We build inspection equipment for coal mines to order, usually one machine for one mine. Underground switch rooms stand unattended between visits, and a hot joint or a tripped breaker can go unseen for hours. The mines want an inspection robot that patrols an overhead rail day and night. It must stop at each cabinet, read lamps and meters, take temperatures, watch for gas and smoke, and warn anyone in the aisle.

Site runs are tens of metres long. Each robot is handed over on a 5 m acceptance length of rail with its wall supports, which we also supply. Power and the mine's fibre arrive at one end of the rail. The air may hold methane and coal dust, so all equipment must suit Group I gas areas, plastics must not hold static, and no bare light alloy may show outside. No single broken axle may drop the robot. A stop button must halt every movement. Two fitters install it with a small hoist.

| Item | Target or limit |
|---|---|
| Volume | 40 a year |
| Rail | I-beam GB/T 706 No. 10, underside 2,000 mm above the floor |
| Room for moving parts | 350 mm each side of the rail's middle, 850 mm below the rail |
| Robot, end to end | 1,250 mm at most |
| Robot mass | 60 kg |
| Travel speed | 0.4 m/s at least |
| Travel on the acceptance length | 1 m at least |
| View | all round; from 40° up to straight down, at 25°/s or more |
| Payload at the camera | 0.5 kg (wiper or lamp) |
| Supply | 127 V AC, 400 W rated |
| Flameproof housings, if used | 1 MPa pressure test |
| Air | up to 40 °C, damp, dusty |
| Works cost | €18,000, acceptance length included |

# The design

**What the patrol asks of the machine**

The robot runs day and night, so it needs power all the time. A battery would need a flameproof cell box and a charging dock, and the mass limit is already tight. Since supply and fibre arrive at one end of the rail, I trail two 12 mm cables behind the robot. They hang in loops from a towing trolley, four free trolleys and an end clamp. The parked trolleys cost some travel, which a run of tens of metres can spare.

My mass tally is about 77 kg for carriage, box and covers, 3 kg for the yoke and 2 kg for the camera: about 82 kg, or 804 N. I size everything for that, not for the 60 kg asked.

**Keeping sparks away from methane**

Mains supply, servo drivers and travel motors cannot be made intrinsically safe, so they share one flameproof box. A separate housing for each motor at its wheel would mean more joints to machine and test. The head, lamps and sensors run from 12 V intrinsically safe outputs and need no heavy housing.

The box is welded from laser-cut 6 mm S355. An aluminium box would be lighter, but its lids are exposed, and scratched paint would leave them bare. A casting needs patterns that 40 a year would hardly repay within the cost aim. The widest side panel spans 145 mm between front wall and rib. At 1 MPa, as a clamped strip, it sees 1 × 145² / (2 × 6²) = 292 MPa against a yield of 355.

The lid joints are ground. Each has 25 mm of flamepath outside the seal's groove, 10 of it before the screw holes, and two ribs stiffen the main lid. Each drive shaft leaves through a bronze bush with about 25 mm of flamepath.

**Grip on a sloping flange**

Four coned wheels of 60 mm run on the lower flange. The rail's web stands between them, so a common axle is impossible, and each side gets its own motor. The motors sit in the box, with their output shafts 239 mm below the wheels' axles; a 1:1 toothed belt climbs the gap on each side.

I allow 150 N of pull: about 50 for rolling, 41 to accelerate 82 kg at 0.5 m/s², and the rest for cables and trolleys. Each motor gives 0.32 N m × 20 × 0.6 = 3.8 N m, or about 125 N at the tread. Two give 250 N, and 188 N at the 4.5 A to which the supply holds them. At 150 rpm the wheels run at 0.47 m/s.

Grip is the tighter limit. Half the weight on the driven pair, at a friction of 0.3, holds only 120 N. A sprung wheel under the rail adds 395 N to that pair and raises the grip to about 240 N. Its two springs give about 23.2 N/mm each and are compressed by 8.5 mm. A second wheel, 0.7 mm clear of the rail, keeps the tail down in braking.

Side rollers bear on the web. Four steel hooks reach over the flange, about 4 mm above it, and catch the robot if an axle breaks.

**Hanging and stopping**

Rock walls are uneven, so the rail hangs on chains in a V. They let it settle where brackets stand slightly askew; rigid hangers would force it. With the robot at one bracket, about 1,200 N acts 265 mm beyond the stay: 318 N m on a 50 × 3 tube, or 38 MPa.

Chains let the rail swing lengthwise. The brakes could pull 2 × 0.5 × 20 / 0.030 = 667 N if the wheels held, so a flat brace ties the rail's end to the first bracket.

Reed switches act 100 mm before the buffers meet. Stopping in 50 mm from 0.47 m/s takes 82 × 2.2 = 181 N. The centre of mass hangs about 260 mm below the wheels, whose axles stand 290 mm apart, so braking forward takes 181 × 260 / 290 = 162 N off the driven pair. That leaves about 190 N of grip, a thin margin that must be tested; the other 50 mm are the reserve.

**A head under the nose**

A head hung ahead of the nose would make the robot about 1,360 mm long. Under the nose, the whole is about 1,100 mm. The camera housing tilts between the arms of a yoke, and the yoke pans round a fixed hollow spindle. In the housing a zoom camera reads lamps and meters, and a thermal camera beside it takes temperatures. Gas and smoke sensors stand on a shelf at the carriage; sounders, red lamps and a beacon warn the aisle. These are bought units.

Driving the head from the box would need more flameproof shafts. Instead, both axes use the same small intrinsically safe gear motor and 60:1 worm, inside the yoke. One drive bought and made twice also serves the cost aim. The lead angle of 3.3° should lock the worm, which saves a brake and its power.

Tilt must lift the 2 kg camera, with its centre taken at 90 mm, and 0.5 kg at 200 mm, which is 20 ahead of its face: 1.8 + 1.0 = 2.8 N m. The drive gives 0.25 × 60 × 0.35 = 5.2 N m. Pan lifts nothing; taking 5.5 kg at 200 mm, reaching 40°/s in 0.2 s needs 0.8 N m.

Pan has no end stop, and an overrun would wind up a plain cable bundle. A slip ring carries power and data, and the camera leads go on through the hollow tilt shaft. The yoke's frame is milled aluminium inside printed PA12 shells, so no light alloy shows.

**Skins for forty machines a year**

Nose, side covers and tail are vacuum-formed from 3 mm ABS. The tools are simple; injection moulds of this size would break the cost aim. Forming asks for draft, round edges and open backs. The collar behind the nose needs inward tabs, which a former cannot release, so it is printed. The carriage's cheeks, guide arms and sheet brackets are laser-cut steel. Paint on plastics is dissipative, and treads and trolley wheels are antistatic grades.

**Heat, wiring and stop circuit**

A patrol leaves about 100 W in the box. The power supply's tray lies flat on the lid, and a fan moves the rest to the walls. At 8 W/m²K, 0.53 m² sheds it with a rise of 24 K. The stop button opens the coils of the drive contactor and the brakes. All four motors lose power and the travel brakes close.

**Building and reaching it**

The box is welded and machined first. Both gear motors go in on one bridge, and the shaft cartridges follow from outside. The electronics are built on the main lid, whose leads let it hang 180 mm below the box. Head, nose, carriage, belts and covers follow. On site the rail is hung first; then trolleys and robot slide on, and the end stops close it. For service, the nose can stand 120 mm ahead with its leads plugged in.

**Check against the brief**

- Volume: to be tested on the first batch; welding, forming and printing suit 40 a year.
- Rail: met; wheels and rollers are made for No. 10.
- Room: met. The head sweeps 301 mm from the rail's middle and reaches about 765 mm down.
- Length: met, about 1,100 mm without the towed cable trolley.
- Mass: missed, about 82 kg. The steel box is the price of the pressure test and the light-alloy rule. No cheap change saves 22 kg, so I ask the buyer: can the hoist and fitters take 82?
- Speed: met, 0.47 m/s.
- Travel: met. It is 1.415 m between buffers and 1.215 m between switch points.
- View: missed toward the rear. Range is 45° up to 90° down, but panned more than 100° the controller allows only 30° up, to spare the covers. Straight astern the box hides everything above about 15° anyway, and no neck within the 850 mm would clear 40°, so I ask the buyer: may the robot drive back until the cabinet is abeam, with enough rail past the last one for its tail and the parked trolleys? Speeds of 40 and 30°/s are met.
- Payload: to be tested with 0.5 kg, and still without a lead. The tilt drive has the torque, 5.2 N m against 2.8. The camera's face is 5 mm thick, too thin for an 8 mm insert, so four bosses behind it hold M4 inserts, 48 × 72 mm apart round the zoom window and clear of both windows. A wiper or lamp may stand 40 mm deep within the face's outline. Its corner then swings 225 mm from the tilt axis: it sweeps √((100 + 225)² + 104²) = 341 mm from the rail's middle and reaches 574 + 225 = 799 mm down, within the 350 and 850. With it on, the controller allows 40° up, to spare the white panel on the nose, and only 20° when panned more than 100°. There its top edge rises 220 × sin 20° + 45 × cos 20° = 118 mm, and the side covers hang 134 mm above the tilt axis. A wiper or lamp also needs power, and no lead runs to the face yet. The slip ring has two free ways, and the cameras' 12 V output has 1 A to spare; the lead's sealed way out of the housing has still to be drawn.
- Supply: met in steady running, by a setting. At their ratings the loads would take 16 A × 24 V = 384 W, and a power supply of 90% efficiency would draw 427 W for that. So the two servo drivers are set to 4.5 A each, not 6: 13 × 24 / 0.9 = 347 W, and 390 W even at 80%. Their pull falls to about 188 N, still above 150. But the drivers may still peak at 15 A each for 2 s, and 34 × 24 / 0.9 = 907 W is far over the rating. That peak must be set down to 4.5 A too, which isn't in the model yet.
- Pressure: to be tested. I estimate up to 320 MPa in the walls, but 390 to 450 at the corners of ribs and frame, which will yield locally. Even in the frame's 20 mm plate, which yields at 345, a bent section gives way only at 1.5 × 345 = 518 MPa, so they should hold. If the test leaves a joint wider, the corners must be stiffened.
- Air: to be tested; the walls should reach 64 °C, and more where covers hinder the air. How hot the air inside gets, and whether the units are rated for it, has to be worked out.
- Gas area: to be tested, by certification of the whole robot.
- Broken axle and stop button: covered by the hooks and the stop circuit; both to be proved on the acceptance length.
- Cost: not shown; parts and hours have to be priced against the €18,000 before release. The welded box, formed covers and shared head drive serve it.

The head has no slip clutch, so a hard knock goes into the worm teeth. What load the teeth bear, and where a clutch that still holds the drive's 5.2 N m could sit, have to be worked out. Self-locking under vibration also needs a test.

Release waits for the clutch, for the payload's lead, for the drivers' peak setting, for the sum on the air inside the box, for the costing and for the buyer's two answers.

design.py (build123d, millimetres) builds the pieces and their assembly, and ends with product, the parts list, where each made piece names the folder of its shop programs. Its other words: bodies: what moves as one, the first standing still; joins: how the copies of a body hold; joints: a tree, each at 0 in the pose drawn; stops: copies that meet at the end of a range; couples: gears, screws, belts and cables; springs: their two ends; cables: drawn only; order: each copy with the way it comes from, and how far; show: about six seconds of the product at work; stands: false if it is held, hung or bolted down; mounted: what a wall, door or bench holds; yearly: how many are made in a year; spec: the ratings, loads, sizes and flows of such a product; drives: what moves each axis; tools: tool points with their payload. Part 1 of 5:

FILE: design.py
"""Rail-hung mine inspection robot with its rail, wall brackets and cable festoon.

Robot coordinates: x across the rail toward the wall, y along it from the nose to the tail, z up from the rail's underside.
"""
import math
from functools import cache

from build123d import *


# ---- Pose and ranges
RAIL_HEIGHT = 2000  # underside above the floor
PAN_POSE = 6
TILT_RANGE = (-45, 90)  # up, until the body is in the way; straight down
SIDES = (-1, 1)  # aisle, wall
CLEARANCE = {3: 3.4, 4: 4.5, 5: 5.5, 6: 6.6, 8: 9, 10: 11, 12: 12.5}
DOWEL_GRIP = 0.02  # the piece that holds a dowel is reamed so much under it
COUNTERSINK = {3: 6.8, 4: 9.2}  # for ISO 10642
PITCH = {3: 0.5, 4: 0.7, 5: 0.8, 6: 1, 8: 1.25, 10: 1.5, 20: 1.5, 63: 1.5}

RAIL_H, RAIL_W, RAIL_WEB, RAIL_FLANGE, RAIL_SLOPE, RAIL_ROOT, RAIL_TOE = 100, 68, 4.5, 7.6, 1 / 6, 6.5, 3.3
RAIL_FRONT, RAIL_LENGTH = -2000, 5000
STOP_Y, STOP_T, STOP_LEG, STOP_REACH, STOP_H, STOP_HOLES = -1180, 6, 90, 50, 50, (38, 70)

# ---- Wall brackets and hangers
BRACKET_Y = (-1400, 2300)  # closer together than on site
WALL_X, WALL_PLATE, WALL_PLATE_T, WALL_PLATE_Z, ANCHOR_PITCH = 556, 130, 6, (400, 800), 94
TUBE, TUBE_WALL, STAY_TUBE, STAY_ANGLE, STAY_FOOT_X = 50, 3, 40, 60, 265
ARM_Z, ARM_TIP_X, POST_Z = 335, -265, (140, 860)
LUG_T, LUG_R, LUG_DROP = 6, 15, 22
HANGER_PLATE, HANGER_EYE_X, HANGER_EYE_Z, CLIP_X = (112, 50, 8), 18, 128, 43
CHAIN_WIRE, CHAIN_PITCH, CHAIN_INSIDE, CHAIN_LINKS = 6, 42, 12, 5  # DIN 763
CHAIN_BOLT_IN = 5.25  # from an end link's inner end to its bolt's axis
CHAIN_SPAN = CHAIN_LINKS * CHAIN_PITCH - 2 * CHAIN_BOLT_IN
CHAIN_EYE_Z = ARM_Z - TUBE / 2 - LUG_DROP
CHAIN_EYE_X = HANGER_EYE_X + math.sqrt(CHAIN_SPAN ** 2 - (CHAIN_EYE_Z - HANGER_EYE_Z) ** 2)
SWAG_LINKS, SWAG_TURN = 7, 7.5  # the slack chain between a bracket's lugs, and its turn from link to link
BRACE, BRACE_EYE_Z = (550, 25, 6), RAIL_H + HANGER_PLATE[2] + LUG_DROP  # ties the rail's end lengthwise to the first bracket
BRACE_Y = BRACKET_Y[0] - math.sqrt(BRACE[0] ** 2 - (CHAIN_EYE_Z - BRACE_EYE_Z) ** 2)
TAG_AT, TAG, TAG_ARM_W = (110, 1550), (30, 6), 20

# ---- Festoon: a towing trolley, four free ones and the end clamp; the free ones stand closer than on site
TOW_Y, TROLLEY_PITCH, FREE_TROLLEYS = 1480, 280, 4
TROLLEY_Y = [TOW_Y + k * TROLLEY_PITCH for k in range(FREE_TROLLEYS + 2)]
TROLLEY_X, TROLLEY_T, TROLLEY_FLOOR_Z, TROLLEY_FLOOR_L, TROLLEY_BUFFER_Z = 43, 3, -92, 190, -70
TROLLEY_WHEEL_R, TROLLEY_WHEEL_X, TROLLEY_WHEEL_W, TROLLEY_FLANGE, TROLLEY_FLOAT = 25, 14, 20, (62, 4), 0.2
TROLLEY_PLAY = 1  # beside the rail, whose width varies by 0.75 a side
TROLLEY_AXLE_Y, TROLLEY_SIDE, TROLLEY_SLOT = 45, (50, 30, 62), (-22, 76, 18)  # half-lengths of foot, waist and head; the slot's z, length and width
CABLE_D = 12
SADDLE, SADDLE_TOP, SADDLE_CHANNEL, SADDLE_SCREWS = (90, 226, 60), 96, (30, CABLE_D - 1, 52), (29, 32)
SADDLE_WALL, SADDLE_DRAFT, SADDLE_BOSS = 3, 2, (13, 14)
BUFFER_D, BUFFER_H = 25, 25
TIE_D, TIE_WALL, TIE_Z, TOW_PIN, TOW_BAR = 16, 3, -9, (690, -22), (25, 6)
TOW_LINE = Vector(TOW_Y - TROLLEY_AXLE_Y, TIE_Z) - Vector(TOW_PIN)
PLUGS = [(500, 60, 150), (430, 30, 80)]  # supply and data, on the floor by the wall: x, diameter, length

# ---- Carriage
CHEEK_X, CHEEK_T, CHEEK_Y, CHEEK_Z = 40, 6, (325, 735), (-105, 68)
CHEEK_WINDOWS = [((415, 485), (-70, 28)), ((500, 622), (-34, 28)), ((495, 672), (-93, -64))]
CHEEK_OUT = CHEEK_X + CHEEK_T
DRIVE_Y, IDLE_Y = 370, 660
WHEEL_R, WHEEL_X, WHEEL_W, WHEEL_CORE_R, TREAD_SQUEEZE = 30, 12, 20, 23, 0.15
BEARING_6001, BEARING_SEAT = (12, 28, 8), 27.98
HOUSING_D, HOUSING_FLANGE, HOUSING_PCD, DRIVE_HOUSING_L, IDLER_HOUSING_L = 36, (62, 6), 50, 71, 30
AXLE_D, AXLE_HEAD, SPACER_D, COLLAR_L, AXLE_THREAD = 11.99, (18, 3), 16, 3, 16
KEY, KEY_L, KEY_DEPTH, KEYWAY_TOP = 4, 16, 2.5, 7.8  # DIN 6885 on a 12 shaft
BLOCK, BLOCK_Y, BLOCK_BOLT_X, BLOCK_SCREW_Y = (2 * CHEEK_X, 50, 22), (455, 710), 22, 15
PAD_DOWEL, BLOCK_SLOT = (8, 16, 10), (9, 8.1, 7)  # diameter, length and depth in the pad; length, width and depth
BLOCK_Z = CHEEK_Z[0] + BLOCK[2] / 2
PRESS_R, PRESS_CORE_R, PRESS_W, PRESS_SQUEEZE = 25, 20, 36, 0.3
PRESS_Z = PRESS_SQUEEZE - PRESS_R
PRESS_AT = [(DRIVE_Y, PRESS_Z), (IDLE_Y, -PRESS_R - 0.7)]  # the front wheel is sprung; the rear one runs just clear of the rail, and keeps the tail down in braking
PRESS_FLOAT, PRESS_SLOT = (-2, 1.5), 12.3  # the front axle's way down and up in the cheeks' slots
SPRING_D, SPRING_WIRE, SPRING_COILS, SPRING_FREE, SPRING_L = 16, 2.5, 6, 34.5, 26  # two of 23 N a mm press with 395 N, and 6% more or less over the flange's 0.5
SPRING_CAP, SPRING_SEAT, SPRING_PILOT = (20, 12, 8), (18, 3, 6), (10.4, 6)  # cap: diameter, above and below the axle; seat: diameter, rim, depth of its hole
JACK_BAR, JACK_BOLT_L, JACK_SCREW_Y = (30, 12), 25, 8
JACK_X, SPRING_Z = CHEEK_X - SPRING_CAP[0] / 2 - 0.3, PRESS_Z - SPRING_CAP[2] - SPRING_L
JACK_Z = SPRING_Z - SPRING_SEAT[1] + SPRING_SEAT[2] - JACK_BOLT_L + JACK_BAR[1] / 2
GUIDE_Z, GUIDE_H, GUIDE_T, GUIDE_ROLLER, GUIDE_SCREWS, TONGUE = 50, 50, 3, (8, 36, 11), (15, 50), 63
GUIDE_X = RAIL_WEB / 2 + GUIDE_ROLLER[1] / 2 - 0.1
FRONT_ARM_L, REAR_ARM_L, FRONT_ROLLER_AT, REAR_ROLLER_AT, BUFFER_X = 265, 150, 135, 95, 36
SWITCH, SWITCH_AT, SWITCH_X, SWITCH_PITCH = (56, 22, 8), 188, 23, 40
LIMIT_MAGNET, LIMIT_LEAD, LIMIT_SCREWS = (100, 12, 4), 50, 70  # its middle lies so far before the buffers meet: it acts 100 before them, and braking takes 50
HOOK_Y, HOOK_Z, HOOK_T, HOOK_W, HOOK_REACH, HOOK_SCREWS = (425, 604), 13, 6, 36, 28, (10, 44)
SHELF_Y, SHELF_Z, SHELF_X, SHELF_T, SHELF_SCREW_Y, SHELF_SCREW_Z = (490, 760), -74, 158, 2, (510, 660), -50
GAS_AT, GAS, SMOKE_AT, SMOKE = (-126, 585), (58, 130, 48), (-124, 716), (60, 72)
HUB, SHELF_HUB_AT, HUB_PITCH, HUB_SOCKET, SENSOR_PLUG = (30, 106, 24), (-76, 585), 15, (8, 6), (10, 24)  # two rows of seven M8 sockets, IEC 61076-2-104
BEACON_AT, BEACON, BEACON_BRACKET_Y, BEACON_BRACKET_X, BEACON_BRACKET_T = (-125, 515), (60, 55), (455, 585), 156, 4
BEACON_Z, BEACON_SCREW_Y, BEACON_SCREW_Z, EYES = 80, (480, 560), 45, [(-108, 566), (-100, 472)]
WALL_EYE, LIFTING_Z = (80, HOOK_Y[0]), (12, 66)  # with the third eye the three stand round the centre of mass

# ---- Belt drive: HTD 600-5M-15 on two pulleys of 24 teeth
PULLEY_TEETH, PULLEY_R, PULLEY_X, PULLEY_W, BELT_W, BELT_BACK, BELT_CENTRES = 24, 18.5, 114, 21.5, 15, 1.7, 239
TENSION_ROLLER, TENSION_Z, BELT_DEFLECTION = (8, 28, 17), -92, 15.5
TENSION_POST_D, TENSION_RANGE = 18, (-10, 12)  # tighter, slacker
TENSION_RUN_ON = 2  # the cheek's slot runs on past the range, for the corners of the bolt's square neck
TENSION_Y = DRIVE_Y + PULLEY_R + BELT_BACK - BELT_DEFLECTION + TENSION_ROLLER[1] / 2
TENSION_X = PULLEY_X + (PULLEY_W - TENSION_ROLLER[2]) / 2
GUARD_Y, GUARD_MARGIN, GUARD_WALL, GUARD_POST_L, GUARD_POST_AT, GUARD_BACK_T = (-45, 44), 38, 2.5, (60, 48), (-32, 17), 2
GUARD_LAMP = (133, -46)  # x and z of the red lamp that faces forward on the wall side
GUARD_BACK_X = CHEEK_OUT + GUARD_POST_L[0]
GUARD_X = GUARD_BACK_X + GUARD_BACK_T + GUARD_POST_L[1]

# ---- Flameproof box
BOX_X, BOX_Y, BOX_Z, BOX_T, BOX_BEND = 100, (280, 800), (-346.5, -125), 6, 10  # at 1 MPa the walls stay elastic, but for the corners of ribs and frame
PARTITION_Y, RIB_Y, RIB_T, RIB_SIDE, RIB_TOP, RIB_CORNER = 666, (435, 548), 8, 19, 13, 30
LID_RIB_Y, LID_RIB_H, LID_RIB_T, FRAME_REBATE = (397, 545), 30, 6, (18, 8)  # rebate: its distance from the outside, and the lip that it leaves
FRAME_T, FRAME_PROUD, FRAME_W, LID_T, LID_EDGE, LID_BOLT_X = 19.7, 6, 32, 5.8, 11, 31  # frame and lids are ground from 20 and 6 plate
LID_Z = BOX_Z[0] - FRAME_T
FRAME_EARS, EAR_W = (112, 140), 20  # lift the box, and hold the frame on the mill
MAIN_BAY, TERMINAL_BAY = (BOX_Y[0] - FRAME_PROUD, PARTITION_Y), (PARTITION_Y, BOX_Y[1] + FRAME_PROUD)
CORD, GROOVE_W, GROOVE_DEPTH, GROOVE_EDGE = 3, 4, 2.3, 27.5
PAD, GLAND_PAD, GLAND_X, EARTH_X = (70, 32, 20), (160, 34, 10), (-56, -14, 28), 64
LEAD_D = 7  # every cable that passes a gland, but for the two trailing ones
FRONT_GLAND_Z, REAR_GLAND_Z = -190, -282
BOSS_D, BOSS_X, CARTRIDGE_D, CARTRIDGE_PCD, CARTRIDGE_FLANGE, CARTRIDGE_NOSE = 64, (73, 106), 38, 52, 6, 5
CARTRIDGE_BORE, CARTRIDGE_SEAL, CARTRIDGE_GROOVE = CARTRIDGE_D + 0.06, (35, 2), (3, 2.7)  # groove: from the flange, width
FLAMEPATH_D, FLAMEPATH_L, BUSH_D, SEAL_W = 14, 25, 18, 7
REDUCER_W, REDUCER_PILOT, REDUCER_SINK, SHAFT_X0, SHAFT_KEY_X, SHAFT_COLLAR_L = 56, 4.5, 6, 11, 52, 5
BRIDGE_W, BRIDGE_HALF, BRIDGE_GAP, BRIDGE_ARM, BRIDGE_ARM_T, BRIDGE_THREAD = 32, 26, 24, 45, 10, 11.5
BRIDGE_HOLE = 8  # for an M6 screw: the shafts place the bridge, and the screw follows
STANDOFF_D, STANDOFF_L, STUB_L = 12, 112, 14
COVER_POSTS, TAIL_POSTS, COLLAR_STUBS = [(362, -300), (780, -258), (530, -158)], [(72, -240), (72, -330)], [(85, -152), (85, -318)]
TERMINAL_Y, TERMINAL_PITCH, TERMINAL = 740, 120, (140, 56, 40)

# ---- Electronics trays: centre, size and screw pitch of each unit
TRAY, TRAY_T, DECK_T, TRAY_Y, TRAY_POSTS, TRAY_GAP, TRAY_STUD_L = (140, 320), 4, 3, sum(MAIN_BAY) / 2, (62, 152), 65, 12
TRAY_TOP = LID_Z + TRAY_T
DECK_Z = TRAY_TOP + TRAY_GAP
DECK_TOP = DECK_Z + DECK_T
DECK_NOTCHES = [((-80, -55), (59, 140)), ((55, 80), (59, 140)), ((30, 54), (-170, -146))]  # wiring between the decks
SUPPLY = ((-25, -20), (82, 232, 31), 180)
CONTACTOR = ((46, -107), (44, 66, 50), 46)
FUSES = ((46, -52), (44, 36, 30), 24)
BARRIER = ((46, 34), (44, 130, 36), 110)
NETWORK = ((-4, 130), (96, 56, 26), 36)
FAN_Y, FAN, FAN_PITCH = -151, (58, 15, 60), 46
DRIVERS = [((x, -92), (62, 100, 28), 80) for x in (-35, 35)]
COMPUTER = ((0, 104), (104, 84, 34), 64)
BOARD, BOARD_AT, BOARD_HOLES, BOARD_LIFT = (130, 90, 1.6), (0, 10), (60, 40), 8
BOARD_SOCKETS = {"supply": (-44, 36), "computer": (-14, 36), "stop": (14, 36), "field": (41, 36), "aisle brake": (-44, -36), "drivers": (-14, -36), "contactor": (14, -36), "wall brake": (44, -36)}

# ---- Covers
COVER_WALL, FORM_SKIRT = 3, 10  # vacuum-formed; the tool runs on past the rim by its skirt
FORM_R, NOSE_DRAFT = 4, 3  # the tool's edge radius and draft
CORE = COVER_WALL + FORM_R
NOSE_L, COLLAR_Y, COLLAR_PROUD = 215, (217, BOX_Y[0] - STUB_L), 1.5
NOSE_PLAN = [(66, 5), (170, 38), (188, NOSE_L)]  # half, x and y
NOSE_SECTION = [(168, -419), (188, -401), (188, -214), (138, -102)]  # half, x and z
NOSE_PROFILE = [(200, -94), (152, -116), (96, -214), (38, -233), (-20, -240)]  # over the shoulders, y and z
NOSE_CHIN = 18
BROW = [(0, 70, 66, -154, -146), (60, 78, 71, -136, -125), (130, 96, 83, -120, -107), (NOSE_L, 120, 104, -110, -99)]  # y, half-widths at foot and top, z of edge and crown
BROW_FOOT_Z, BROW_CHIN_Z = -278, -298
NOSE_SCREW_Y, NOSE_SCREW_Z, NOSE_TAB = 201, (-240, -376), (22, 18, 10)
LAMP_AT, LAMP = (140, -170), (52, 80)
RANGER_AT, RANGER_BOSS_D = (128, 6, -352), 40
PORT_Z, PORT_LIP, PORT_THREAD, PORT_GLASS, PORT_BORE, PORT_L = -205, (68, 3), (63, 15), (56, 8), 48, 34
PANEL, PANEL_Y, PANEL_Z, PANEL_R, PANEL_WALL, PANEL_SCREWS, PANEL_PLATE_T = (214, 108, 25), -30, -354, 10, 4, (96, 43), 2
PANEL_POSTS, READER, READER_PITCH = (44, 24), (160, 66, 12), 140
SIDE_X, SIDE_DEPTH, SIDE_RECESS, SIDE_DRAFT, SIDE_BEVEL = 162, 53, 36, 4, 38
SIDE_RIM = [(318, -436), (830, -436), (870, -416), (870, -372), (846, -360), (846, -310), (870, -294), (870, -224), (858, -214), (640, -198), (612, -182),
            (602, -114), (590, -104), (468, -104), (456, -114), (456, -186), (442, -201), (334, -214), (322, -228), (322, -340), (304, -358), (304, -422)]
SIDE_UPPER = [(329, -346), (520, -346), (590, -297), (850, -297), (863, -288), (863, -228), (855, -221), (606, -203), (594, -120), (586, -111), (472, -111),
              (463, -120), (463, -205), (338, -221), (329, -231)]
SIDE_LOWER = [(321, -429), (828, -429), (863, -412), (863, -380), (850, -373), (450, -373), (430, -361), (318, -361), (311, -368), (311, -419)]
DISC_AT, DISC_BOSS_R, DISC_DEPTH, GRILLE_D, GRILLE_T, GRILLE_PCD, SPEAKER_HOLE = (492, -290), (80, 73), 66, 120, 2, 104, 88
VENT_AT, VENT = (725, -346), (170, 10)
TOWER_LAMP_Y, AERIAL_Y, TOWER_FITTING_AT = 548, 490, 22
TAIL_Y = (825, BOX_Y[1] + STANDOFF_L + COVER_WALL)
TAIL_SECTIONS = [[(138, -414), (156, -396), (156, -212), (113, -126)], [(108, -394), (124, -378), (124, -258), (101, -212)]]
STOP_BUTTON_Z, REAR_RANGER_AT = -358, (100, TAIL_Y[1], RANGER_AT[2])

# ---- Pan-tilt head. Head coordinates: the origin is on the pan axis at the height of the tilt axis, -y is forward
PAN_Y, HEAD_Z, TILT_Y = 138, -574, -100
NECK_BRACKET_W, NECK_BRACKET_T, NECK_BRACKET_Z, NECK_BRACKET_FRONT, NECK_BRACKET_H = 140, 4, -346, 82, 110
NECK_FLANGE, NECK_SPIGOT, NECK_PCD, NECK_BORE = (104, 10), (60, 3.5), 90, 44
NECK_WEB, HEAD_SOCKET, HEAD_PLUG = 8, (23, 4, 14), (27, 56)  # M23 connector: thread, flange and height; diameter and length
NECK_D, NECK_WALL, NECK_FOOT_Z, NECK_SCREW_Z, NECK_SOCKET = 70, 3, 57, 71, 65
NECK_L = NECK_BRACKET_Z - NECK_FLANGE[1] - HEAD_Z - NECK_FOOT_Z
NOSE_HUB_Y = 228
HEAD_BEARING, HEAD_FLANGE = (20, 32, 7), (35, 1.5)  # F6804
HEAD_SEAT = HEAD_BEARING[1] - 0.02  # N7 in aluminium
HEAD_SHAFT_D, HEAD_SHOULDER_D, FLAT_AT = 19.99, 23.5, 9.3
SPINDLE_Z, SPINDLE_HEAD_Z, SPINDLE_BORE, SLIP_RING_Z, SLIP_RING_PCD = (-22, 78), 52, 11, 62, 35
YOKE_X, YOKE_R, YOKE_H, YOKE_BACK, YOKE_EDGE, SLOT_X, SLOT_Y, SHELL_WALL, SEAM = 136, 52, 56, 72, 10, 86, -48, 2.5, 1.4
FOAM_T = 2  # the tape in the seams, which squeeze it by 30%
YOKE_CORNER = 40
SEAL_LAND_D, SEAL_LAND_T = NECK_D + 16, 3  # flat counterface for a VA-70 V-ring
YOKE_SCREWS = [(72, -2), (45, -19)]
CAP_D, CAP_T, CAP_SCREW = 76, 4, 20
BEAM_Y, BEAM_Z, BEAM_LOBE, BEAM_FLOOR, BEAM_POCKET = (-36, 26), (16, 48), (-26, 66, 43), 8, ((30, 104), (-28, 18))
ARM_X, ARM_T, ARM_R, BEAM_SCREW_Y, BEAM_DOWEL_Y = 123, 6, 41, (-17, 7), (-29, 19)
BEAM_MID = sum(BEAM_Z) / 2
STOP_PIN_D, STOP_PIN_R, STOP_PIN_LEAD, STOP_COLLAR_L = 6, 24, 18, 15  # each pin stands so many degrees beyond the range, and meets the stop screw 0.4 past it
HALL, HALL_R, HALL_SCREW_R, MAGNET_R = (18, 10, 15.5), 17.5, 30, 19.3
STRAP_W, STRAP_T, STRAP_Z, STRAP_LEG_X, STRAP_SCREW_X = 22, 2, -28, -34, (-46, -56)
ROTOR_STUB, ROTOR_TUBE, ROTOR_END_Z, ROTOR_GROMMET = 9, (10, 1), STRAP_Z - 10, 14
ROTOR_TUBE_L = SLIP_RING_Z - 1 - ROTOR_END_Z

# ---- Worm drive, the same for pan and tilt
MODULE, WHEEL_TEETH, WORM_D, WORM_L, BACKLASH = 0.8, 60, 14, 24, 0.06
WORM_LEAD = math.pi * MODULE
LEAD_ANGLE = math.degrees(math.atan(MODULE / WORM_D))
WORM_CENTRES, WORM_H, TOOTH_W, GEAR_HUB_D, SET_SCREW_AT = 31.05, 22, 8, 32, 8.5
GEAR_L = WORM_H + TOOTH_W / 2 - HEAD_FLANGE[1]
WORM_BEARING, WORM_FLANGE, POST_X, POST_W, BASE_T, BASE_SCREW_X = (8, 16, 5), (18, 1.1), (17, 22), 22, 9, (31, 48)
WORM_SEAT = WORM_BEARING[1] - 0.01  # F688, M7 in aluminium
MOTOR_X, MOTOR_WALL, NEMA17, NEMA17_HOLES, NEMA17_PILOT, HEAD_MOTOR = 64, 6, 42, 31, 22, (32, 64)
BASE_DOWEL_X, BASE_SEAT, WORM_SPACER = (-19, 19), 10, (10.4, 8.1, 2)
COUPLING, COUPLING_SCREWS, WORM_END = (16, 23), ((4, 8), (19, 5)), 35  # screws: place, shaft

# ---- Camera. Camera coordinates: the origin is on the tilt axis
CAMERA_SECTIONS = [(0, 84, 47), (-62, 84, 50), (-104, 103, 48), (-175, 104, 45)]  # y, half-width, half-height
CAMERA_FRONT, CAMERA_FRONT_X, CAMERA_FRONT_H = CAMERA_SECTIONS[-1]
CAMERA_EDGE, FACE_T = 16, 5
SIDE_SCREW, SIDE_LUG = (103.8, -157, 6), (12, 8)  # the lug's width and thickness
FACE_SCREWS, THERMAL_X, ZOOM_X, BEZEL, BEZEL_SPIGOT, GERMANIUM, WINDOW = (92, 33), -44, 46, (80, 7), 62, (52, 3), (70, 58, 3)
PAYLOAD_FIX, PAYLOAD_BOSS = (24, 36), (10, 7)  # a wiper's or lamp's inserts round the zoom window; their bosses' diameter and depth behind the face
TILT_TUBE, TILT_SHAFT_X, TILT_STEP_X, TILT_SEAL, CABLE_SLOTS = (22, 14), 130, 76, (20, 26, 4), [(0, 26), (99.5, 13)]
CAMERA_SEAL, CAMERA_GROOVE, CAMERA_BOSS = (20, 2), (23, 80, 2.7), (30, 78)  # O-ring; groove and boss: diameter, x, width
CAMERA_BLOCK, CAMERA_BLOCK_X, CAMERA_BLOCK_SCREWS = (16, (-20, 18), 18), 66, (-12, 10)
CHASSIS_Z, CHASSIS_T, CHASSIS_PLAN, CAMERA_SCREWS = -30, 4, [(92, -140, 4), (92, -106, 4), (76, -76, 4), (76, 16, 4)], [(68, -36), (84, -122)]
CORE_SCREW_Y, ZOOM_BACK, THERMAL_BACK = (-120, -80), -54, -66


def flange_top(x):
    """Height of the rail's sloping lower flange at x."""
    return RAIL_FLANGE - (x - (RAIL_W + RAIL_WEB) / 4) * RAIL_SLOPE


AXLE_Z = flange_top(WHEEL_X + WHEEL_W / 2) + WHEEL_R - TREAD_SQUEEZE
SHAFT_Z = AXLE_Z - BELT_CENTRES
BELT_Z = AXLE_Z - BELT_CENTRES / 2
GUARD_POSTS = [(DRIVE_Y + GUARD_POST_AT[0], BELT_Z + s * GUARD_POST_AT[1]) for s in SIDES]
TROLLEY_AXLE_Z = flange_top(TROLLEY_WHEEL_X + TROLLEY_FLOAT + TROLLEY_WHEEL_W / 2) + TROLLEY_WHEEL_R - 0.02
TROLLEY_AXLES = [[y + s * TROLLEY_AXLE_Y for s in SIDES] for y in TROLLEY_Y]
TRAVEL = (STOP_Y - (CHEEK_Y[0] - FRONT_ARM_L - BUFFER_H), (FREE_TROLLEYS + 1) * (TROLLEY_PITCH - TROLLEY_FLOOR_L - 2 * BUFFER_H))
SWITCH_Y, GUIDE_TOP = CHEEK_Y[0] - SWITCH_AT, GUIDE_Z + GUIDE_H / 2
LIMITS = [(s, SWITCH_Y + end - s * LIMIT_LEAD, GUIDE_TOP + 2) for s, end in zip(SIDES, TRAVEL)]  # side, y, z
LIMIT_HOLES = [(s, y + e * LIMIT_SCREWS / 2, z) for s, y, z in LIMITS for e in SIDES]


# ---------------------------------------------------------------- sketches and features
FOOT = (Align.CENTER, Align.CENTER, Align.MIN)
HEAD = (Align.CENTER, Align.CENTER, Align.MAX)


def at_x(x):
    return Plane.YZ.offset(x)


def at_y(y):
    """Sketches on it are in x and z; it faces forward."""
    return Plane.XZ.offset(-y)


def at_z(z):
    return Plane.XY.offset(z)


def on(origin, axis, x_dir=None):
    """The place whose z runs along axis."""
    return Location(Plane(origin, x_dir=x_dir, z_dir=axis))


def ring_of(count, pcd, start=45, centre=(0, 0)):
    turns = [math.radians(start + k * 360 / count) for k in range(count)]
    return [(centre[0] + pcd / 2 * math.cos(t), centre[1] + pcd / 2 * math.sin(t)) for t in turns]


def corners(x, y, centre=(0, 0)):
    return [(centre[0] + a * x, centre[1] + b * y) for a in SIDES for b in SIDES]


def paired(points):
    return [(s * p[0], *p[1:]) for s in SIDES for p in points]


def whole(half):
    """An outline from its right half, listed upward."""
    return half + [(-p[0], *p[1:]) for p in half[::-1]]


def inset(points, d):
    """An anticlockwise outline moved inward by d."""
    moved = []
    for a, b, c in zip(points[-1:] + points, points, points[1:] + points[:1]):
        u, v = (Vector(b) - Vector(a)).normalized(), (Vector(c) - Vector(b)).normalized()
        shift = Vector(-u.Y - v.Y, u.X + v.X) * (d / (1 + u.dot(v)))
        moved.append((b[0] + shift.X, b[1] + shift.Y))
    return moved


def outline(points, plane=Plane.XY):
    """A sketch through corners (x, y) or (x, y, radius)."""
    if sum(a[0] * b[1] - b[0] * a[1] for a, b in zip(points, points[1:] + points[:1])) < 0:
        points = points[::-1]
    with BuildSketch(plane) as sketch:
        Polygon(*[p[:2] for p in points], align=None)
        for x, y, radius in (p for p in points if len(p) == 3):
            fillet(sketch.vertices().sort_by_distance((x, y, 0))[0], radius)
    return sketch.sketch


def rectangle(xs, ys, radius=0, plane=Plane.XY):
    return outline([(xs[i], ys[j], radius)[:3 if radius else 2] for i, j in ((0, 0), (1, 0), (1, 1), (0, 1))], plane)


def centred(w, h, radius=0, plane=Plane.XY, at=(0, 0)):
    return rectangle((at[0] - w / 2, at[0] + w / 2), (at[1] - h / 2, at[1] + h / 2), radius, plane)


def circles(points, d, plane=Plane.XY):
    with BuildSketch(plane) as sketch:
        with Locations(*points):
            Circle(d / 2)
    return sketch.sketch


def slots(points, length, width, plane=Plane.XY, angle=0):
    with BuildSketch(plane) as sketch:
        with Locations(*points):
            SlotOverall(length, width, rotation=angle)
    return sketch.sketch


def hexagon(across_flats, plane=Plane.XY):
    with BuildSketch(plane) as sketch:
        RegularPolygon(across_flats / 2, 6, major_radius=False)
    return sketch.sketch


def half_section(*steps):
    """A sketch to revolve about z, through (diameter, z)."""
    return outline([(d / 2, *rest) for d, *rest in steps], Plane.XZ)


def cut(sketch, depth=None):
    """Cuts a sketch down from its plane, or right through."""
    extrude(sketch, amount=-depth if depth else 1000, both=not depth, mode=Mode.SUBTRACT)


def drill(points, d, depth=None, plane=Plane.XY, point=False):
    """Holes down from the plane; point leaves the drill's cone."""
    cut(circles(points, d, plane), depth)
    if point:
        with Locations(*[plane * Pos(*p, -depth) for p in points]):
            Cone(0, d / 2, d / 2 / math.tan(math.radians(59)), align=HEAD, mode=Mode.SUBTRACT)


def tap(points, d, depth, plane=Plane.XY, point=True):
    """Blind threads, with the core hole two pitches deeper."""
    drill(points, d, depth, plane)
    drill(points, round(d - PITCH[d], 1), depth + 2 * PITCH[d], plane, point)


def countersink(points, d, plane=Plane.XY, flip=False):
    """Holes right through for countersunk screws that go down from the plane, or with flip up from it."""
    with Locations(*[plane * Pos(p) * Rot(180 * flip, 0, 0) for p in points]):
        CounterSinkHole(CLEARANCE[d] / 2, COUNTERSINK[d] / 2, counter_sink_angle=90)


def bent(path, t, radius, plane=Plane.XY):
    """The section of a sheet t thick that lies to the left of path, bent at its corners."""
    ways = [(Vector(b) - Vector(a)).normalized() for a, b in zip(path, path[1:])]
    near, far = [], []
    for p, u, v in zip(path, ways[:1] + ways, ways + ways[-1:]):
        q, turn = Vector(p) + Vector(-u.Y - v.Y, u.X + v.X) * (t / (1 + u.dot(v))), u.cross(v).Z
        near.append((*p, radius + t * (turn > 0)) if abs(turn) > 0.01 else p)
        far.append((q.X, q.Y, radius + t * (turn < 0)) if abs(turn) > 0.01 else (q.X, q.Y))
    return outline(near + far[::-1], plane)


def faceted(*rings):
    """A solid with flat facets between rings of corners."""
    walls = [(a[k - 1], a[k], b[k], b[k - 1]) for a, b in zip(rings, rings[1:]) for k in range(len(a))]
    return Solid(Shell([Face(Wire.make_polygon(f)) for f in (rings[0], *walls, rings[-1])])).fix()


# ---------------------------------------------------------------- rail, brackets and hangers
def make_rail():
    toe, root = (RAIL_W / 2, flange_top(RAIL_W / 2)), (RAIL_WEB / 2, flange_top(RAIL_WEB / 2))
    half = [(toe[0], 0), (*toe, RAIL_TOE), (*root, RAIL_ROOT), (root[0], RAIL_H - root[1], RAIL_ROOT), (toe[0], RAIL_H - toe[1], RAIL_TOE), (toe[0], RAIL_H)]
    with BuildPart() as part:
        extrude(outline(whole(half), at_y(RAIL_FRONT)), -RAIL_LENGTH)
        drill([(STOP_Y - y, GUIDE_Z) for y in STOP_HOLES] + [(y, TROLLEY_AXLE_Z) for y in TROLLEY_AXLES[-1]], CLEARANCE[8], plane=Plane.YZ)
        drill([p[1:] for p in LIMIT_HOLES], 3, plane=Plane.YZ)
    return part.part


def make_wall_plate():
    with BuildPart() as part:
        extrude(centred(WALL_PLATE, WALL_PLATE, 10), WALL_PLATE_T)
        drill(corners(ANCHOR_PITCH / 2, ANCHOR_PITCH / 2), 14)  # M12 rock anchors
    return part.part


def square_tube(size, length):
    with BuildPart() as part:
        extrude(centred(size, size, 2 * TUBE_WALL), length)
        cut(centred(size - 2 * TUBE_WALL, size - 2 * TUBE_WALL, TUBE_WALL))
    return part.part


POST_FACE_X = WALL_X - WALL_PLATE_T - TUBE
STAY_L = (POST_FACE_X - STAY_FOOT_X) / math.cos(math.radians(STAY_ANGLE))


def make_bracket_post():
    return square_tube(TUBE, POST_Z[1] - POST_Z[0])


def make_bracket_arm():
    return square_tube(TUBE, POST_FACE_X - ARM_TIP_X)


def make_bracket_stay():
    foot, head = (STAY_TUBE / 2 * math.tan(math.radians(a)) for a in (90 - STAY_ANGLE, STAY_ANGLE))
    with BuildPart() as part:
        add(Pos(0, 0, -STAY_TUBE) * square_tube(STAY_TUBE, STAY_L + 2 * STAY_TUBE))
        mitres = [(-STAY_TUBE, -2 * foot), (STAY_TUBE, 2 * foot), (STAY_TUBE, STAY_L - 2 * head), (-STAY_TUBE, STAY_L + 2 * head)]
        extrude(outline(mitres, Plane.XZ), STAY_TUBE, both=True, mode=Mode.INTERSECT)
    return part.part


def make_chain_lug():
    with BuildPart() as part:
        extrude(outline([(-LUG_R, LUG_DROP), (-LUG_R, -LUG_R, LUG_R - 1), (LUG_R, -LUG_R, LUG_R - 1), (LUG_R, LUG_DROP)]), LUG_T)
        drill([(0, 0)], CLEARANCE[10])
    return part.part


def make_hanger_plate():
    with BuildPart() as part:
        extrude(centred(*HANGER_PLATE[:2], 5), HANGER_PLATE[2])
        drill(paired([(CLIP_X, 0)]), CLEARANCE[8])
    return part.part


def make_hanger_lug():
    x, foot = HANGER_EYE_X + LUG_R - 2, RAIL_H + HANGER_PLATE[2] - HANGER_EYE_Z
    with BuildPart() as part:
        extrude(outline(whole([(x - 4, foot), (x, LUG_R - 2, LUG_R - 3)])), LUG_T)
        drill(paired([(HANGER_EYE_X, 0)]), CLEARANCE[10])
    return part.part


CLIP_W, CLIP_LOW = 20, 86


def make_rail_clip():
    """Hooks under the top flange; its heel bears on the hanger plate."""
    tip, toe, heel = 22, RAIL_W / 2 + 1, HANGER_PLATE[0] / 2
    section = [(tip, CLIP_LOW, 2), (heel, CLIP_LOW, 2), (heel, RAIL_H), (heel - 5, RAIL_H), (heel - 5, RAIL_H - 1), (toe, RAIL_H - 1), (toe, RAIL_H - flange_top(toe)), (tip, RAIL_H - flange_top(tip))]
    with BuildPart() as part:
        extrude(outline([(x - CLIP_X, z - RAIL_H, *r) for x, z, *r in section]), CLIP_W)
        drill([(0, CLIP_W / 2)], 8, plane=Plane.XZ)
    return part.part


def make_end_stop():
    with BuildPart() as part:
        extrude(bent([(0, 0), (STOP_LEG, 0), (STOP_LEG, STOP_REACH)], STOP_T, 8, Plane.XZ), STOP_H / 2, both=True)
        drill([(STOP_LEG - y, 0) for y in STOP_HOLES], CLEARANCE[8])
    return part.part


def flat_link(length, width, t, hole):
    with BuildPart() as part:
        extrude(slots([(length / 2, 0)], length + width, width), t)
        drill([(0, 0), (length, 0)], hole)
    return part.part


def make_rail_brace():
    """Takes the 700 N of braking, which would swing the rail on its chains; it buckles at 2600."""
    return flat_link(*BRACE, CLEARANCE[10])


def make_tag_arm():
    """Is clipped onto the rail, and holds a position tag out beside it."""
    with BuildPart() as part:
        extrude(rectangle((-HANGER_PLATE[0] / 2, TAG_AT[0] + TAG_ARM_W / 2), (-TAG_ARM_W / 2, TAG_ARM_W / 2), 2), HANGER_PLATE[2])
        drill(paired([(CLIP_X, 0)]), CLEARANCE[8])
        drill([(TAG_AT[0], 0)], 4)
    return part.part


def chain_of(count, turn=0):
    """The middle link lies along x at the origin; each further one turns toward y."""
    wire, r, half = CHAIN_WIRE / 2, (CHAIN_INSIDE + CHAIN_WIRE) / 2, count // 2
    with BuildPart() as link:
        with BuildLine() as path:
            add(slots([(0, 0)], CHAIN_PITCH + CHAIN_WIRE - 0.3, 2 * r).edges())
        sweep(circles([(0, 0)], 2 * wire, Plane((0, r, 0), x_dir=(0, 0, 1), z_dir=(1, 0, 0))), path.wire())
    back, on_to = (Pos(s * CHAIN_PITCH / 2, 0) * Rot(0, 0, s * turn) * Pos(s * CHAIN_PITCH / 2, 0) for s in SIDES)
    places = [Pos()]
    for _ in range(half):
        places = [places[0] * back, *places, places[-1] * on_to]
    with BuildPart() as part:
        for k, place in enumerate(places):
            add(place * Rot(90 * (k % 2), 0, 0) * link.part)
    return part.part


SWAG_SAG = sum((CHAIN_PITCH - CHAIN_BOLT_IN * (k == SWAG_LINKS // 2)) * math.sin(math.radians(k * SWAG_TURN)) for k in range(SWAG_LINKS // 2 + 1))


# ---------------------------------------------------------------- festoon
def sleeve(d, bore, length):
    with BuildPart() as part:
        extrude(circles([(0, 0)], d), length)
        drill([(0, 0)], bore)
    return part.part


def make_clamp_spacer():
    return sleeve(TIE_D, TIE_D - 2 * TIE_WALL, TROLLEY_X - RAIL_WEB / 2)


def make_trolley_tie():
    """Joins the two sides just under the rail, one below each axle, so that the trolley can neither lift nor tip."""
    return sleeve(TIE_D, TIE_D - 2 * TIE_WALL, 2 * TROLLEY_X)


def make_trolley_side():
    out, low, top, (foot, waist, head), (slot_z, *slot) = TROLLEY_X + TROLLEY_T, TROLLEY_FLOOR_Z, TROLLEY_AXLE_Z + 26, TROLLEY_SIDE, TROLLEY_SLOT
    half = [(foot, low - 1), (foot, low + 16, 8), (waist, low + 34, 8), (waist, TIE_Z - 30, 8), (head, TIE_Z - 10, 8), (head, top, 12)]
    with BuildPart() as part:
        extrude(bent([(14, low), (out, low), (out, top)], TROLLEY_T, TROLLEY_T, Plane.XZ), head, both=True)
        extrude(outline(whole(half), Plane.YZ), out, mode=Mode.INTERSECT)
        cut(slots([(0, slot_z)], *slot, Plane.YZ, 90))
        drill(paired([(TROLLEY_AXLE_Y, TROLLEY_AXLE_Z), (TROLLEY_AXLE_Y, TIE_Z)]), CLEARANCE[8], plane=Plane.YZ)
        drill([(SADDLE_SCREWS[0], s * SADDLE_SCREWS[1]) for s in SIDES], CLEARANCE[6])
    return part.part


def make_trolley_floor():
    end, top = TROLLEY_FLOOR_L / 2, TROLLEY_BUFFER_Z - TROLLEY_FLOOR_Z + 14
    with BuildPart() as part:
        extrude(bent([(-end, top), (-end, -TROLLEY_T), (end, -TROLLEY_T), (end, top)], TROLLEY_T, TROLLEY_T, Plane.YZ), TROLLEY_X, both=True)
        extrude(outline(whole([(TROLLEY_X, -5), (TROLLEY_X, 14), (20, top, 5)]), Plane.XZ), end, both=True, mode=Mode.INTERSECT)
        drill(corners(*SADDLE_SCREWS), CLEARANCE[6])
        drill([(0, TROLLEY_BUFFER_Z - TROLLEY_FLOOR_Z)], CLEARANCE[6], plane=Plane.XZ)
    return part.part


def saddle_body(wall):
    """The saddle's outside, or with wall its inside: two hollow cheeks with an arch between them."""
    (w, length, h), (channel, deep, r), run = SADDLE, SADDLE_CHANNEL, math.tan(math.radians(SADDLE_DRAFT))
    side = [(length / 2 + 20 * run, -h - 20), (length / 2 - 10 * run, 10 - h), (SADDLE_TOP / 2, 0)]
    cheek = [(channel / 2 - (h + 20 - deep) * run, -h - 20), (w / 2 + 20 * run, -h - 20), (w / 2 - h * run, 0), (channel / 2 + deep * run, 0)]
    with BuildPart() as part:
        extrude(outline([(*p, 5 - wall) for p in inset(cheek, wall)], Plane.XZ), length, both=True)
        mirror(about=Plane.YZ)
        extrude(outline([(*p, 9 - wall) for p in inset(whole(side), wall)], Plane.YZ), w, both=True, mode=Mode.INTERSECT)
        extrude(circles([(0, -deep - r)], 2 * (r - wall), Plane.YZ), channel / 2 + 6, both=True)
        split(bisect_by=at_z(-h))
    return part.part


def make_saddle():
    """Carries the cables over its arch and clamps them under the trolley's floor."""
    d, deep = SADDLE_BOSS
    with BuildPart() as part:
        add(saddle_body(0))
        add(saddle_body(SADDLE_WALL), mode=Mode.SUBTRACT)
        extrude(circles(corners(*SADDLE_SCREWS), d, at_z(-SADDLE_WALL)), SADDLE_WALL - deep, taper=1)
        drill(corners(*SADDLE_SCREWS), 7, deep)  # M6 inserts
    return part.part


TROLLEY_HUB_L = TROLLEY_X - TROLLEY_WHEEL_X
TROLLEY_TREAD_L = RAIL_W / 2 + TROLLEY_PLAY - TROLLEY_WHEEL_X - TROLLEY_FLOAT


def make_trolley_wheel():
    """Coned to the rail's slope; its flange runs beside the rail's edge."""
    d, taper, length, (flange, t), w = 2 * TROLLEY_WHEEL_R, TROLLEY_WHEEL_W * RAIL_SLOPE, TROLLEY_HUB_L - 2 * TROLLEY_FLOAT, TROLLEY_FLANGE, TROLLEY_TREAD_L
    with BuildPart() as part:
        revolve(half_section((13.2, 0), (d - taper, 0), (d + taper - 1, TROLLEY_WHEEL_W - 3), (d + taper - 1, w), (flange, w), (flange, w + t), (22, w + t), (22, length), (12.2, length), (12.2, 0.5)))
    return part.part


def make_trolley_pin():
    with BuildPart() as part:
        revolve(half_section((0, -3), (17, -3), (18, -2.5), (18, 0), (12.05, 0), (12.05, TROLLEY_HUB_L - 0.3), (11.45, TROLLEY_HUB_L), (6.2, TROLLEY_HUB_L), (6.2, TROLLEY_HUB_L + 2.5),
                             (8, TROLLEY_HUB_L + 2.5), (8, TROLLEY_HUB_L + 14), (6, TROLLEY_HUB_L + 15), (0, TROLLEY_HUB_L + 15)))
    return part.part


def make_tow_bar():
    return flat_link(TOW_LINE.length, *TOW_BAR, CLEARANCE[8])


# ---------------------------------------------------------------- carriage
GUIDE_SCREW_Y = [CHEEK_Y[0] - y for y in GUIDE_SCREWS] + [CHEEK_Y[1] + y for y in GUIDE_SCREWS]
HOUSING_SCREWS = ring_of(4, HOUSING_PCD)
BLOCK_SCREWS = [(y + s * BLOCK_SCREW_Y, BLOCK_Z) for y in BLOCK_Y for s in SIDES]
JACK_SCREWS = [(DRIVE_Y + s * JACK_SCREW_Y, JACK_Z) for s in SIDES]
HOOK_HOLES = [(y + s * HOOK_SCREWS[0], HOOK_SCREWS[1]) for y in HOOK_Y for s in SIDES]
BRACKET_SCREWS = [(y, SHELF_SCREW_Z) for y in SHELF_SCREW_Y] + [(y, BEACON_SCREW_Z) for y in BEACON_SCREW_Y]


def tension_slot(width, plane=Plane.XY, run_on=0):
    """Lets what is so wide follow the tension roller through its range."""
    tight, slack = TENSION_RANGE
    return slots([(TENSION_Y + (tight + slack) / 2, TENSION_Z)], slack - tight + width + 2 * run_on, width, plane)


def make_cheek():
    (front, rear), (low, top), reach = CHEEK_Y, CHEEK_Z, TONGUE
    a = 2 * GUIDE_Z - top
    with BuildPart() as part:
        extrude(outline([(front, low - 6, 8), (front + 22, low - 6, 6), (front + 34, low, 6), (rear, low, 8), (rear, a, 2), (rear + reach, a, 4), (rear + reach, top, 4), (front - reach, top, 4), (front - reach, a, 4), (front, a, 2)]), CHEEK_T)
        for ys, zs in CHEEK_WINDOWS:
            cut(rectangle(ys, zs, 10))
        for y in (DRIVE_Y, IDLE_Y):
            drill([(y, AXLE_Z)], HOUSING_D + 0.04)
            drill([(y + u, AXLE_Z + v) for u, v in HOUSING_SCREWS], 5)
        drill(BRACKET_SCREWS, 5)
        drill([(y, GUIDE_Z) for y in GUIDE_SCREW_Y], 6)
        drill([(y, BLOCK_Z) for y in BLOCK_Y], DOWEL_HOLE)
        drill(BLOCK_SCREWS + [TOW_PIN], CLEARANCE[8])
        drill(JACK_SCREWS + GUARD_POSTS, CLEARANCE[6])
        drill(HOOK_HOLES, CLEARANCE[5])
        cut(slots([(DRIVE_Y, PRESS_Z + sum(PRESS_FLOAT) / 2)], AXLE_D + PRESS_FLOAT[1] - PRESS_FLOAT[0], PRESS_SLOT, angle=90))
        cut(slots(PRESS_AT[1:], 12, CLEARANCE[6], angle=90))  # the rear pressure wheel's adjustment
        cut(tension_slot(CLEARANCE[8], run_on=TENSION_RUN_ON))
    return part.part


DOWEL_HOLE = 5.02  # sliding fit on an ISO 2338 pin; the other piece holds it tight


def make_cross_block():
    with BuildPart() as part:
        Box(*BLOCK)
        drill(paired([(BLOCK_BOLT_X, 0)]), CLEARANCE[10])
        extrude(slots([(0, 0)], *BLOCK_SLOT[:2], at_z(-BLOCK[2] / 2), 90), BLOCK_SLOT[2], mode=Mode.SUBTRACT)  # the pad's dowel
        for s in SIDES:
            end = Plane((s * CHEEK_X, 0, 0), x_dir=(0, 1, 0), z_dir=(s, 0, 0))
            tap(paired([(BLOCK_SCREW_Y, 0)]), 8, 17, end)
            drill([(0, 0)], 5 - DOWEL_GRIP, 9.5, end, point=True)
    return part.part


def bearing_housing(length):
    """Takes two 6001 bearings; their spacer keeps the outer one just clear of its shoulder."""
    seat, wide, (flange, t), d = BEARING_SEAT, BEARING_6001[2], HOUSING_FLANGE, HOUSING_D
    with BuildPart() as part:
        revolve(half_section((seat + 1, 0), (d - 1, 0), (d, 0.5), (d, CHEEK_T), (flange, CHEEK_T), (flange, CHEEK_T + t - 0.5), (flange - 1, CHEEK_T + t), (d, CHEEK_T + t), (d, length - 0.5), (d - 1, length),
                             (seat + 1, length), (seat, length - 0.5), (seat, length - wide - 0.4), (24, length - wide - 0.4), (24, wide), (seat, wide), (seat, 0.5)))
        drill(HOUSING_SCREWS, CLEARANCE[5])
    return part.part


def make_drive_housing():
    return bearing_housing(DRIVE_HOUSING_L)


def make_idler_housing():
    return bearing_housing(IDLER_HOUSING_L)


def threaded_end(x):
    """Relief, M10 thread and chamfer beyond a shoulder at x."""
    return [(AXLE_D, x - 0.3), (AXLE_D - 0.6, x), (7.8, x), (7.8, x + 3), (10, x + 3), (10, x + AXLE_THREAD - 1.2), (7.6, x + AXLE_THREAD), (0, x + AXLE_THREAD)]


def keyseat(x):
    cut(slots([(0, x)], KEY_L, KEY, Plane((AXLE_D / 2, 0, 0), x_dir=(0, 1, 0), z_dir=(1, 0, 0)), 90), KEY_DEPTH)


WHEEL_KEY_X, PULLEY_KEY_X = WHEEL_X + 15, PULLEY_X + 10
IDLER_END_X, PULLEY_END_X = CHEEK_X + IDLER_HOUSING_L + COLLAR_L, PULLEY_X + PULLEY_W


def axle(end, keys):
    """z is measured from the middle of the rail."""
    head, t = AXLE_HEAD
    with BuildPart() as part:
        revolve(half_section((0, WHEEL_X), (head - 1, WHEEL_X), (head, WHEEL_X + 0.5), (head, WHEEL_X + t), (AXLE_D, WHEEL_X + t), *threaded_end(end - 1)))
        for x in keys:
            keyseat(x)
    return part.part


def make_drive_axle():
    return axle(PULLEY_END_X, (WHEEL_KEY_X, PULLEY_KEY_X))


def make_idler_axle():
    return axle(IDLER_END_X, ())


def make_drive_spacer():
    return sleeve(SPACER_D, 12.2, DRIVE_HOUSING_L - 2 * BEARING_6001[2])


def make_idler_spacer():
    return sleeve(SPACER_D, 12.2, IDLER_HOUSING_L - 2 * BEARING_6001[2])


def make_axle_collar():
    return sleeve(SPACER_D, 12.2, COLLAR_L)


def keyway(length):
    extrude(rectangle((0, KEYWAY_TOP), (-KEY / 2, KEY / 2)), length, mode=Mode.SUBTRACT)


def make_wheel_hub():
    """Its rim is knurled under the tread."""
    d, nose, (head, t) = 2 * WHEEL_CORE_R, CHEEK_X - WHEEL_X, AXLE_HEAD
    with BuildPart() as part:
        revolve(half_section((head + 1, 0), (d, 0), (d, WHEEL_W), (24, WHEEL_W), (24, nose - 1), (17, nose - 1), (17, nose), (12.02, nose), (12.02, t + 0.5), (13.02, t), (head + 1, t)))
        keyway(nose)
    return part.part


def make_wheel_tread():
    """Coned to the flange's slope."""
    d, taper, core = 2 * WHEEL_R, WHEEL_W * RAIL_SLOPE, 2 * WHEEL_CORE_R
    with BuildPart() as part:
        revolve(half_section((core, 0), (d - taper, 0, 1), (d + taper, WHEEL_W, 1), (core, WHEEL_W)))
    return part.part


def make_pressure_hub():
    """Its rim is knurled under the tread."""
    seat, wide = BEARING_SEAT, BEARING_6001[2]
    with BuildPart() as part:
        revolve(half_section((seat + 1, 0), (2 * PRESS_CORE_R, 0), (2 * PRESS_CORE_R, PRESS_W), (seat + 1, PRESS_W), (seat, PRESS_W - 0.5), (seat, PRESS_W - wide), (24, PRESS_W - wide), (24, wide), (seat, wide), (seat, 0.5)))
    return part.part


def make_pressure_tread():
    with BuildPart() as part:
        revolve(half_section((2 * PRESS_CORE_R, 0), (2 * PRESS_R - 0.4, 0, 1), (2 * PRESS_R, PRESS_W / 2), (2 * PRESS_R - 0.4, PRESS_W, 1), (2 * PRESS_CORE_R, PRESS_W)))
    return part.part


CLIP_GROOVE = (10, 1.25)  # DIN 6799


def clipped_axle(end):
    """The section of an axle with a clip on each side of the pressure wheel."""
    groove, wide, x = *CLIP_GROOVE, PRESS_W / 2 + 0.15
    half = [(AXLE_D, x), (groove, x), (groove, x + wide), (AXLE_D, x + wide), (AXLE_D, end - 0.5), (AXLE_D - 1, end), (0, end)]
    return half_section(*[(d, -z) for d, z in half[::-1]], *half)


def make_pressure_axle():
    with BuildPart() as part:
        revolve(clipped_axle(CHEEK_X))
        for s in SIDES:
            tap([(0, 0)], 6, 11, Plane((0, 0, s * CHEEK_X), z_dir=(0, 0, s)))
    return part.part


def make_sprung_axle():
    """Its ends ride in the cheeks' slots."""
    with BuildPart() as part:
        revolve(clipped_axle(CHEEK_OUT + 1))
    return part.part

def spring_pilot(z):
    d, h = SPRING_PILOT
    return [(d, z), (d, z + h - 0.5), (d - 1, z + h), (0, z + h)]


def spring_cap_blank():
    d, above, below = SPRING_CAP
    return turned((0, -above), (d, -above), (d, below), *spring_pilot(below))


def make_spring_cap():
    """Sits on the sprung axle between clip and cheek; z runs down from the axle."""
    with BuildPart() as part:
        add(spring_cap_blank())
        drill([(0, 0)], 12.1, plane=Plane.YZ)
        drill([(0, 0)], 5, SPRING_CAP[1])
    return part.part


def make_spring_seat():
    """Stands on a jack bolt's tip: screwed home, the bolt gives the spring its fitted length."""
    d, rim, deep = SPRING_SEAT
    with BuildPart() as part:
        revolve(half_section((0, deep), (6.2, deep), (6.2, 0), (d, 0), (d, rim), *spring_pilot(rim)))
    return part.part


def make_pressure_spring():
    return sleeve(SPRING_D, SPRING_D - 2 * SPRING_WIRE, SPRING_L)


def make_jack_bar():
    with BuildPart() as part:
        Box(2 * CHEEK_X, *JACK_BAR)
        drill(paired([(JACK_X, 0)]), 6)
        for s in SIDES:
            tap(paired([(JACK_SCREW_Y, 0)]), 6, 12, Plane((s * CHEEK_X, 0, 0), x_dir=(0, 1, 0), z_dir=(s, 0, 0)))
    return part.part


def guide_arm(length, roller, switch=None):
    """A channel over the cheek's tongue: x runs away from the cheek, z from the web's inside toward the rail.
    With the tongue it springs about 180 N a mm, which takes up the thickness of the rail's web."""
    t, h, deep, lip = GUIDE_T, GUIDE_H / 2, CHEEK_OUT - 9, 18
    start, end = roller - 16, (switch + SWITCH[0] / 2 + 2 if switch else roller + 16)
    flange = [(3, -t), (length - 20, -t), (length - 20, lip, 3), (end + 10, lip, 3), (end, deep, 4), (start, deep, 4), (start - 19, lip, 3), (3, lip, 3)]
    with BuildPart() as part:
        extrude(bent([(-h, deep), (-h, -t), (h, -t), (h, deep)], t, t, Plane.YZ), length)
        extrude(outline(flange, Plane.XZ), h, both=True, mode=Mode.INTERSECT)
        extrude(bent([(length - 22, -t), (length, -t), (length, 24)], t, t, Plane.XZ), 18, both=True)  # buffer's tab
        drill([(x, 0) for x in GUIDE_SCREWS], CLEARANCE[6])
        drill([(roller, CHEEK_OUT - GUIDE_X)], 8.2, plane=Plane.XZ)
        drill([(0, CHEEK_OUT - BUFFER_X)], 6.5, t, at_x(length))
        if switch:
            drill([(switch + s * SWITCH_PITCH / 2, CHEEK_OUT - SWITCH_X) for s in SIDES], 3, plane=Plane.XZ)
    return part.part


def make_front_guide_arm():
    return guide_arm(FRONT_ARM_L, FRONT_ROLLER_AT, SWITCH_AT)


def make_rear_guide_arm():
    return guide_arm(REAR_ARM_L, REAR_ROLLER_AT)


ROLLER_SPACER_L = (GUIDE_H - 2 * GUIDE_T - GUIDE_ROLLER[2]) / 2


def make_roller_spacer():
    return sleeve(12, 8.2, ROLLER_SPACER_L)


def make_drop_hook():
    """Reaches over the flange and catches the robot if an axle breaks."""
    rise = HOOK_SCREWS[1] - HOOK_Z
    with BuildPart() as part:
        extrude(bent([(0, HOOK_REACH), (0, 0), (rise + 10, 0)], HOOK_T, 10, Plane.YZ), HOOK_W / 2, both=True)
        drill(paired([(HOOK_SCREWS[0], rise)]), 5)
    return part.part


def make_lifting_bracket():
    """Shares the front drop hook's screws on the wall side."""
    (x, y), (low, top) = WALL_EYE, LIFTING_Z
    with BuildPart() as part:
        extrude(bent([(CHEEK_OUT, top), (CHEEK_OUT, low), (x + 14, low)], HOOK_T, 10, at_y(y)), HOOK_W / 2, both=True)
        drill(HOOK_HOLES[:2], CLEARANCE[5], plane=Plane.YZ)
        drill([WALL_EYE], CLEARANCE[8])
    return part.part


def make_tension_post():
    """One nut, from outside, clamps roller and post to the cheek."""
    return sleeve(TENSION_POST_D, 8.2, TENSION_X - CHEEK_OUT)


GUARD_TOP, GUARD_LEAD_X = BELT_CENTRES / 2 + GUARD_MARGIN, GUARD_X - 10


def make_guard_back():
    """Shuts the guard from behind; it goes on over the pulleys."""
    with BuildPart() as part:
        extrude(rectangle(GUARD_Y, (-GUARD_TOP, GUARD_TOP), 30), GUARD_BACK_T)
        drill([(0, BELT_CENTRES / 2)], 2 * PULLEY_R + 8)
        drill([(0, -BELT_CENTRES / 2)], BOSS_D + 2)
        cut(tension_slot(TENSION_POST_D + 2, Plane((-DRIVE_Y, -BELT_Z, 0))))
        drill([(GUARD_POST_AT[0], s * GUARD_POST_AT[1]) for s in SIDES], CLEARANCE[6])
    return part.part


def make_belt_guard():
    w, top, deep = GUARD_WALL, GUARD_TOP, GUARD_POST_L[1] - 0.3
    with BuildPart() as part:
        extrude(rectangle(GUARD_Y, (-top, top), 30, at_z(w)), -deep - w)
        fillet(part.edges().group_by(Axis.Z)[-1], 4)
        cut(rectangle((GUARD_Y[0] + w, GUARD_Y[1] - w), (w - top, top - w), 30 - w), deep)
        drill([(GUARD_LAMP[1] - BELT_Z, GUARD_LAMP[0] - GUARD_X)], CLEARANCE[12], w, at_x(GUARD_Y[0] + w))
        drill([(GUARD_LAMP[1] - BELT_Z, GUARD_LEAD_X - GUARD_X)], 5, w, at_x(GUARD_Y[1]))  # the lamp's lead
        drill([(GUARD_POST_AT[0], s * GUARD_POST_AT[1]) for s in SIDES], CLEARANCE[6])
    return part.part


def unit_screws(at, pitch):
    """The two screws that hold a bought unit from below."""
    return [(at[0], at[1] + s * pitch / 2) for s in SIDES]


SHELF_UNITS = unit_screws(GAS_AT, 100) + unit_screws(SMOKE_AT, 36) + unit_screws(SHELF_HUB_AT, 80)


def make_sensor_shelf():
    under = SHELF_Z - SHELF_T
    with BuildPart() as part:
        extrude(bent([(-SHELF_X, under), (-CHEEK_OUT, under), (-CHEEK_OUT, SHELF_SCREW_Z + 11)], SHELF_T, SHELF_T, at_y(SHELF_Y[1])), SHELF_Y[1] - SHELF_Y[0])
        fillet(part.edges().filter_by(Axis.Z).group_by(Axis.X)[0], 10)
        drill(BRACKET_SCREWS[:2], CLEARANCE[5], plane=Plane.YZ)
        drill(SHELF_UNITS, CLEARANCE[4])
    return part.part
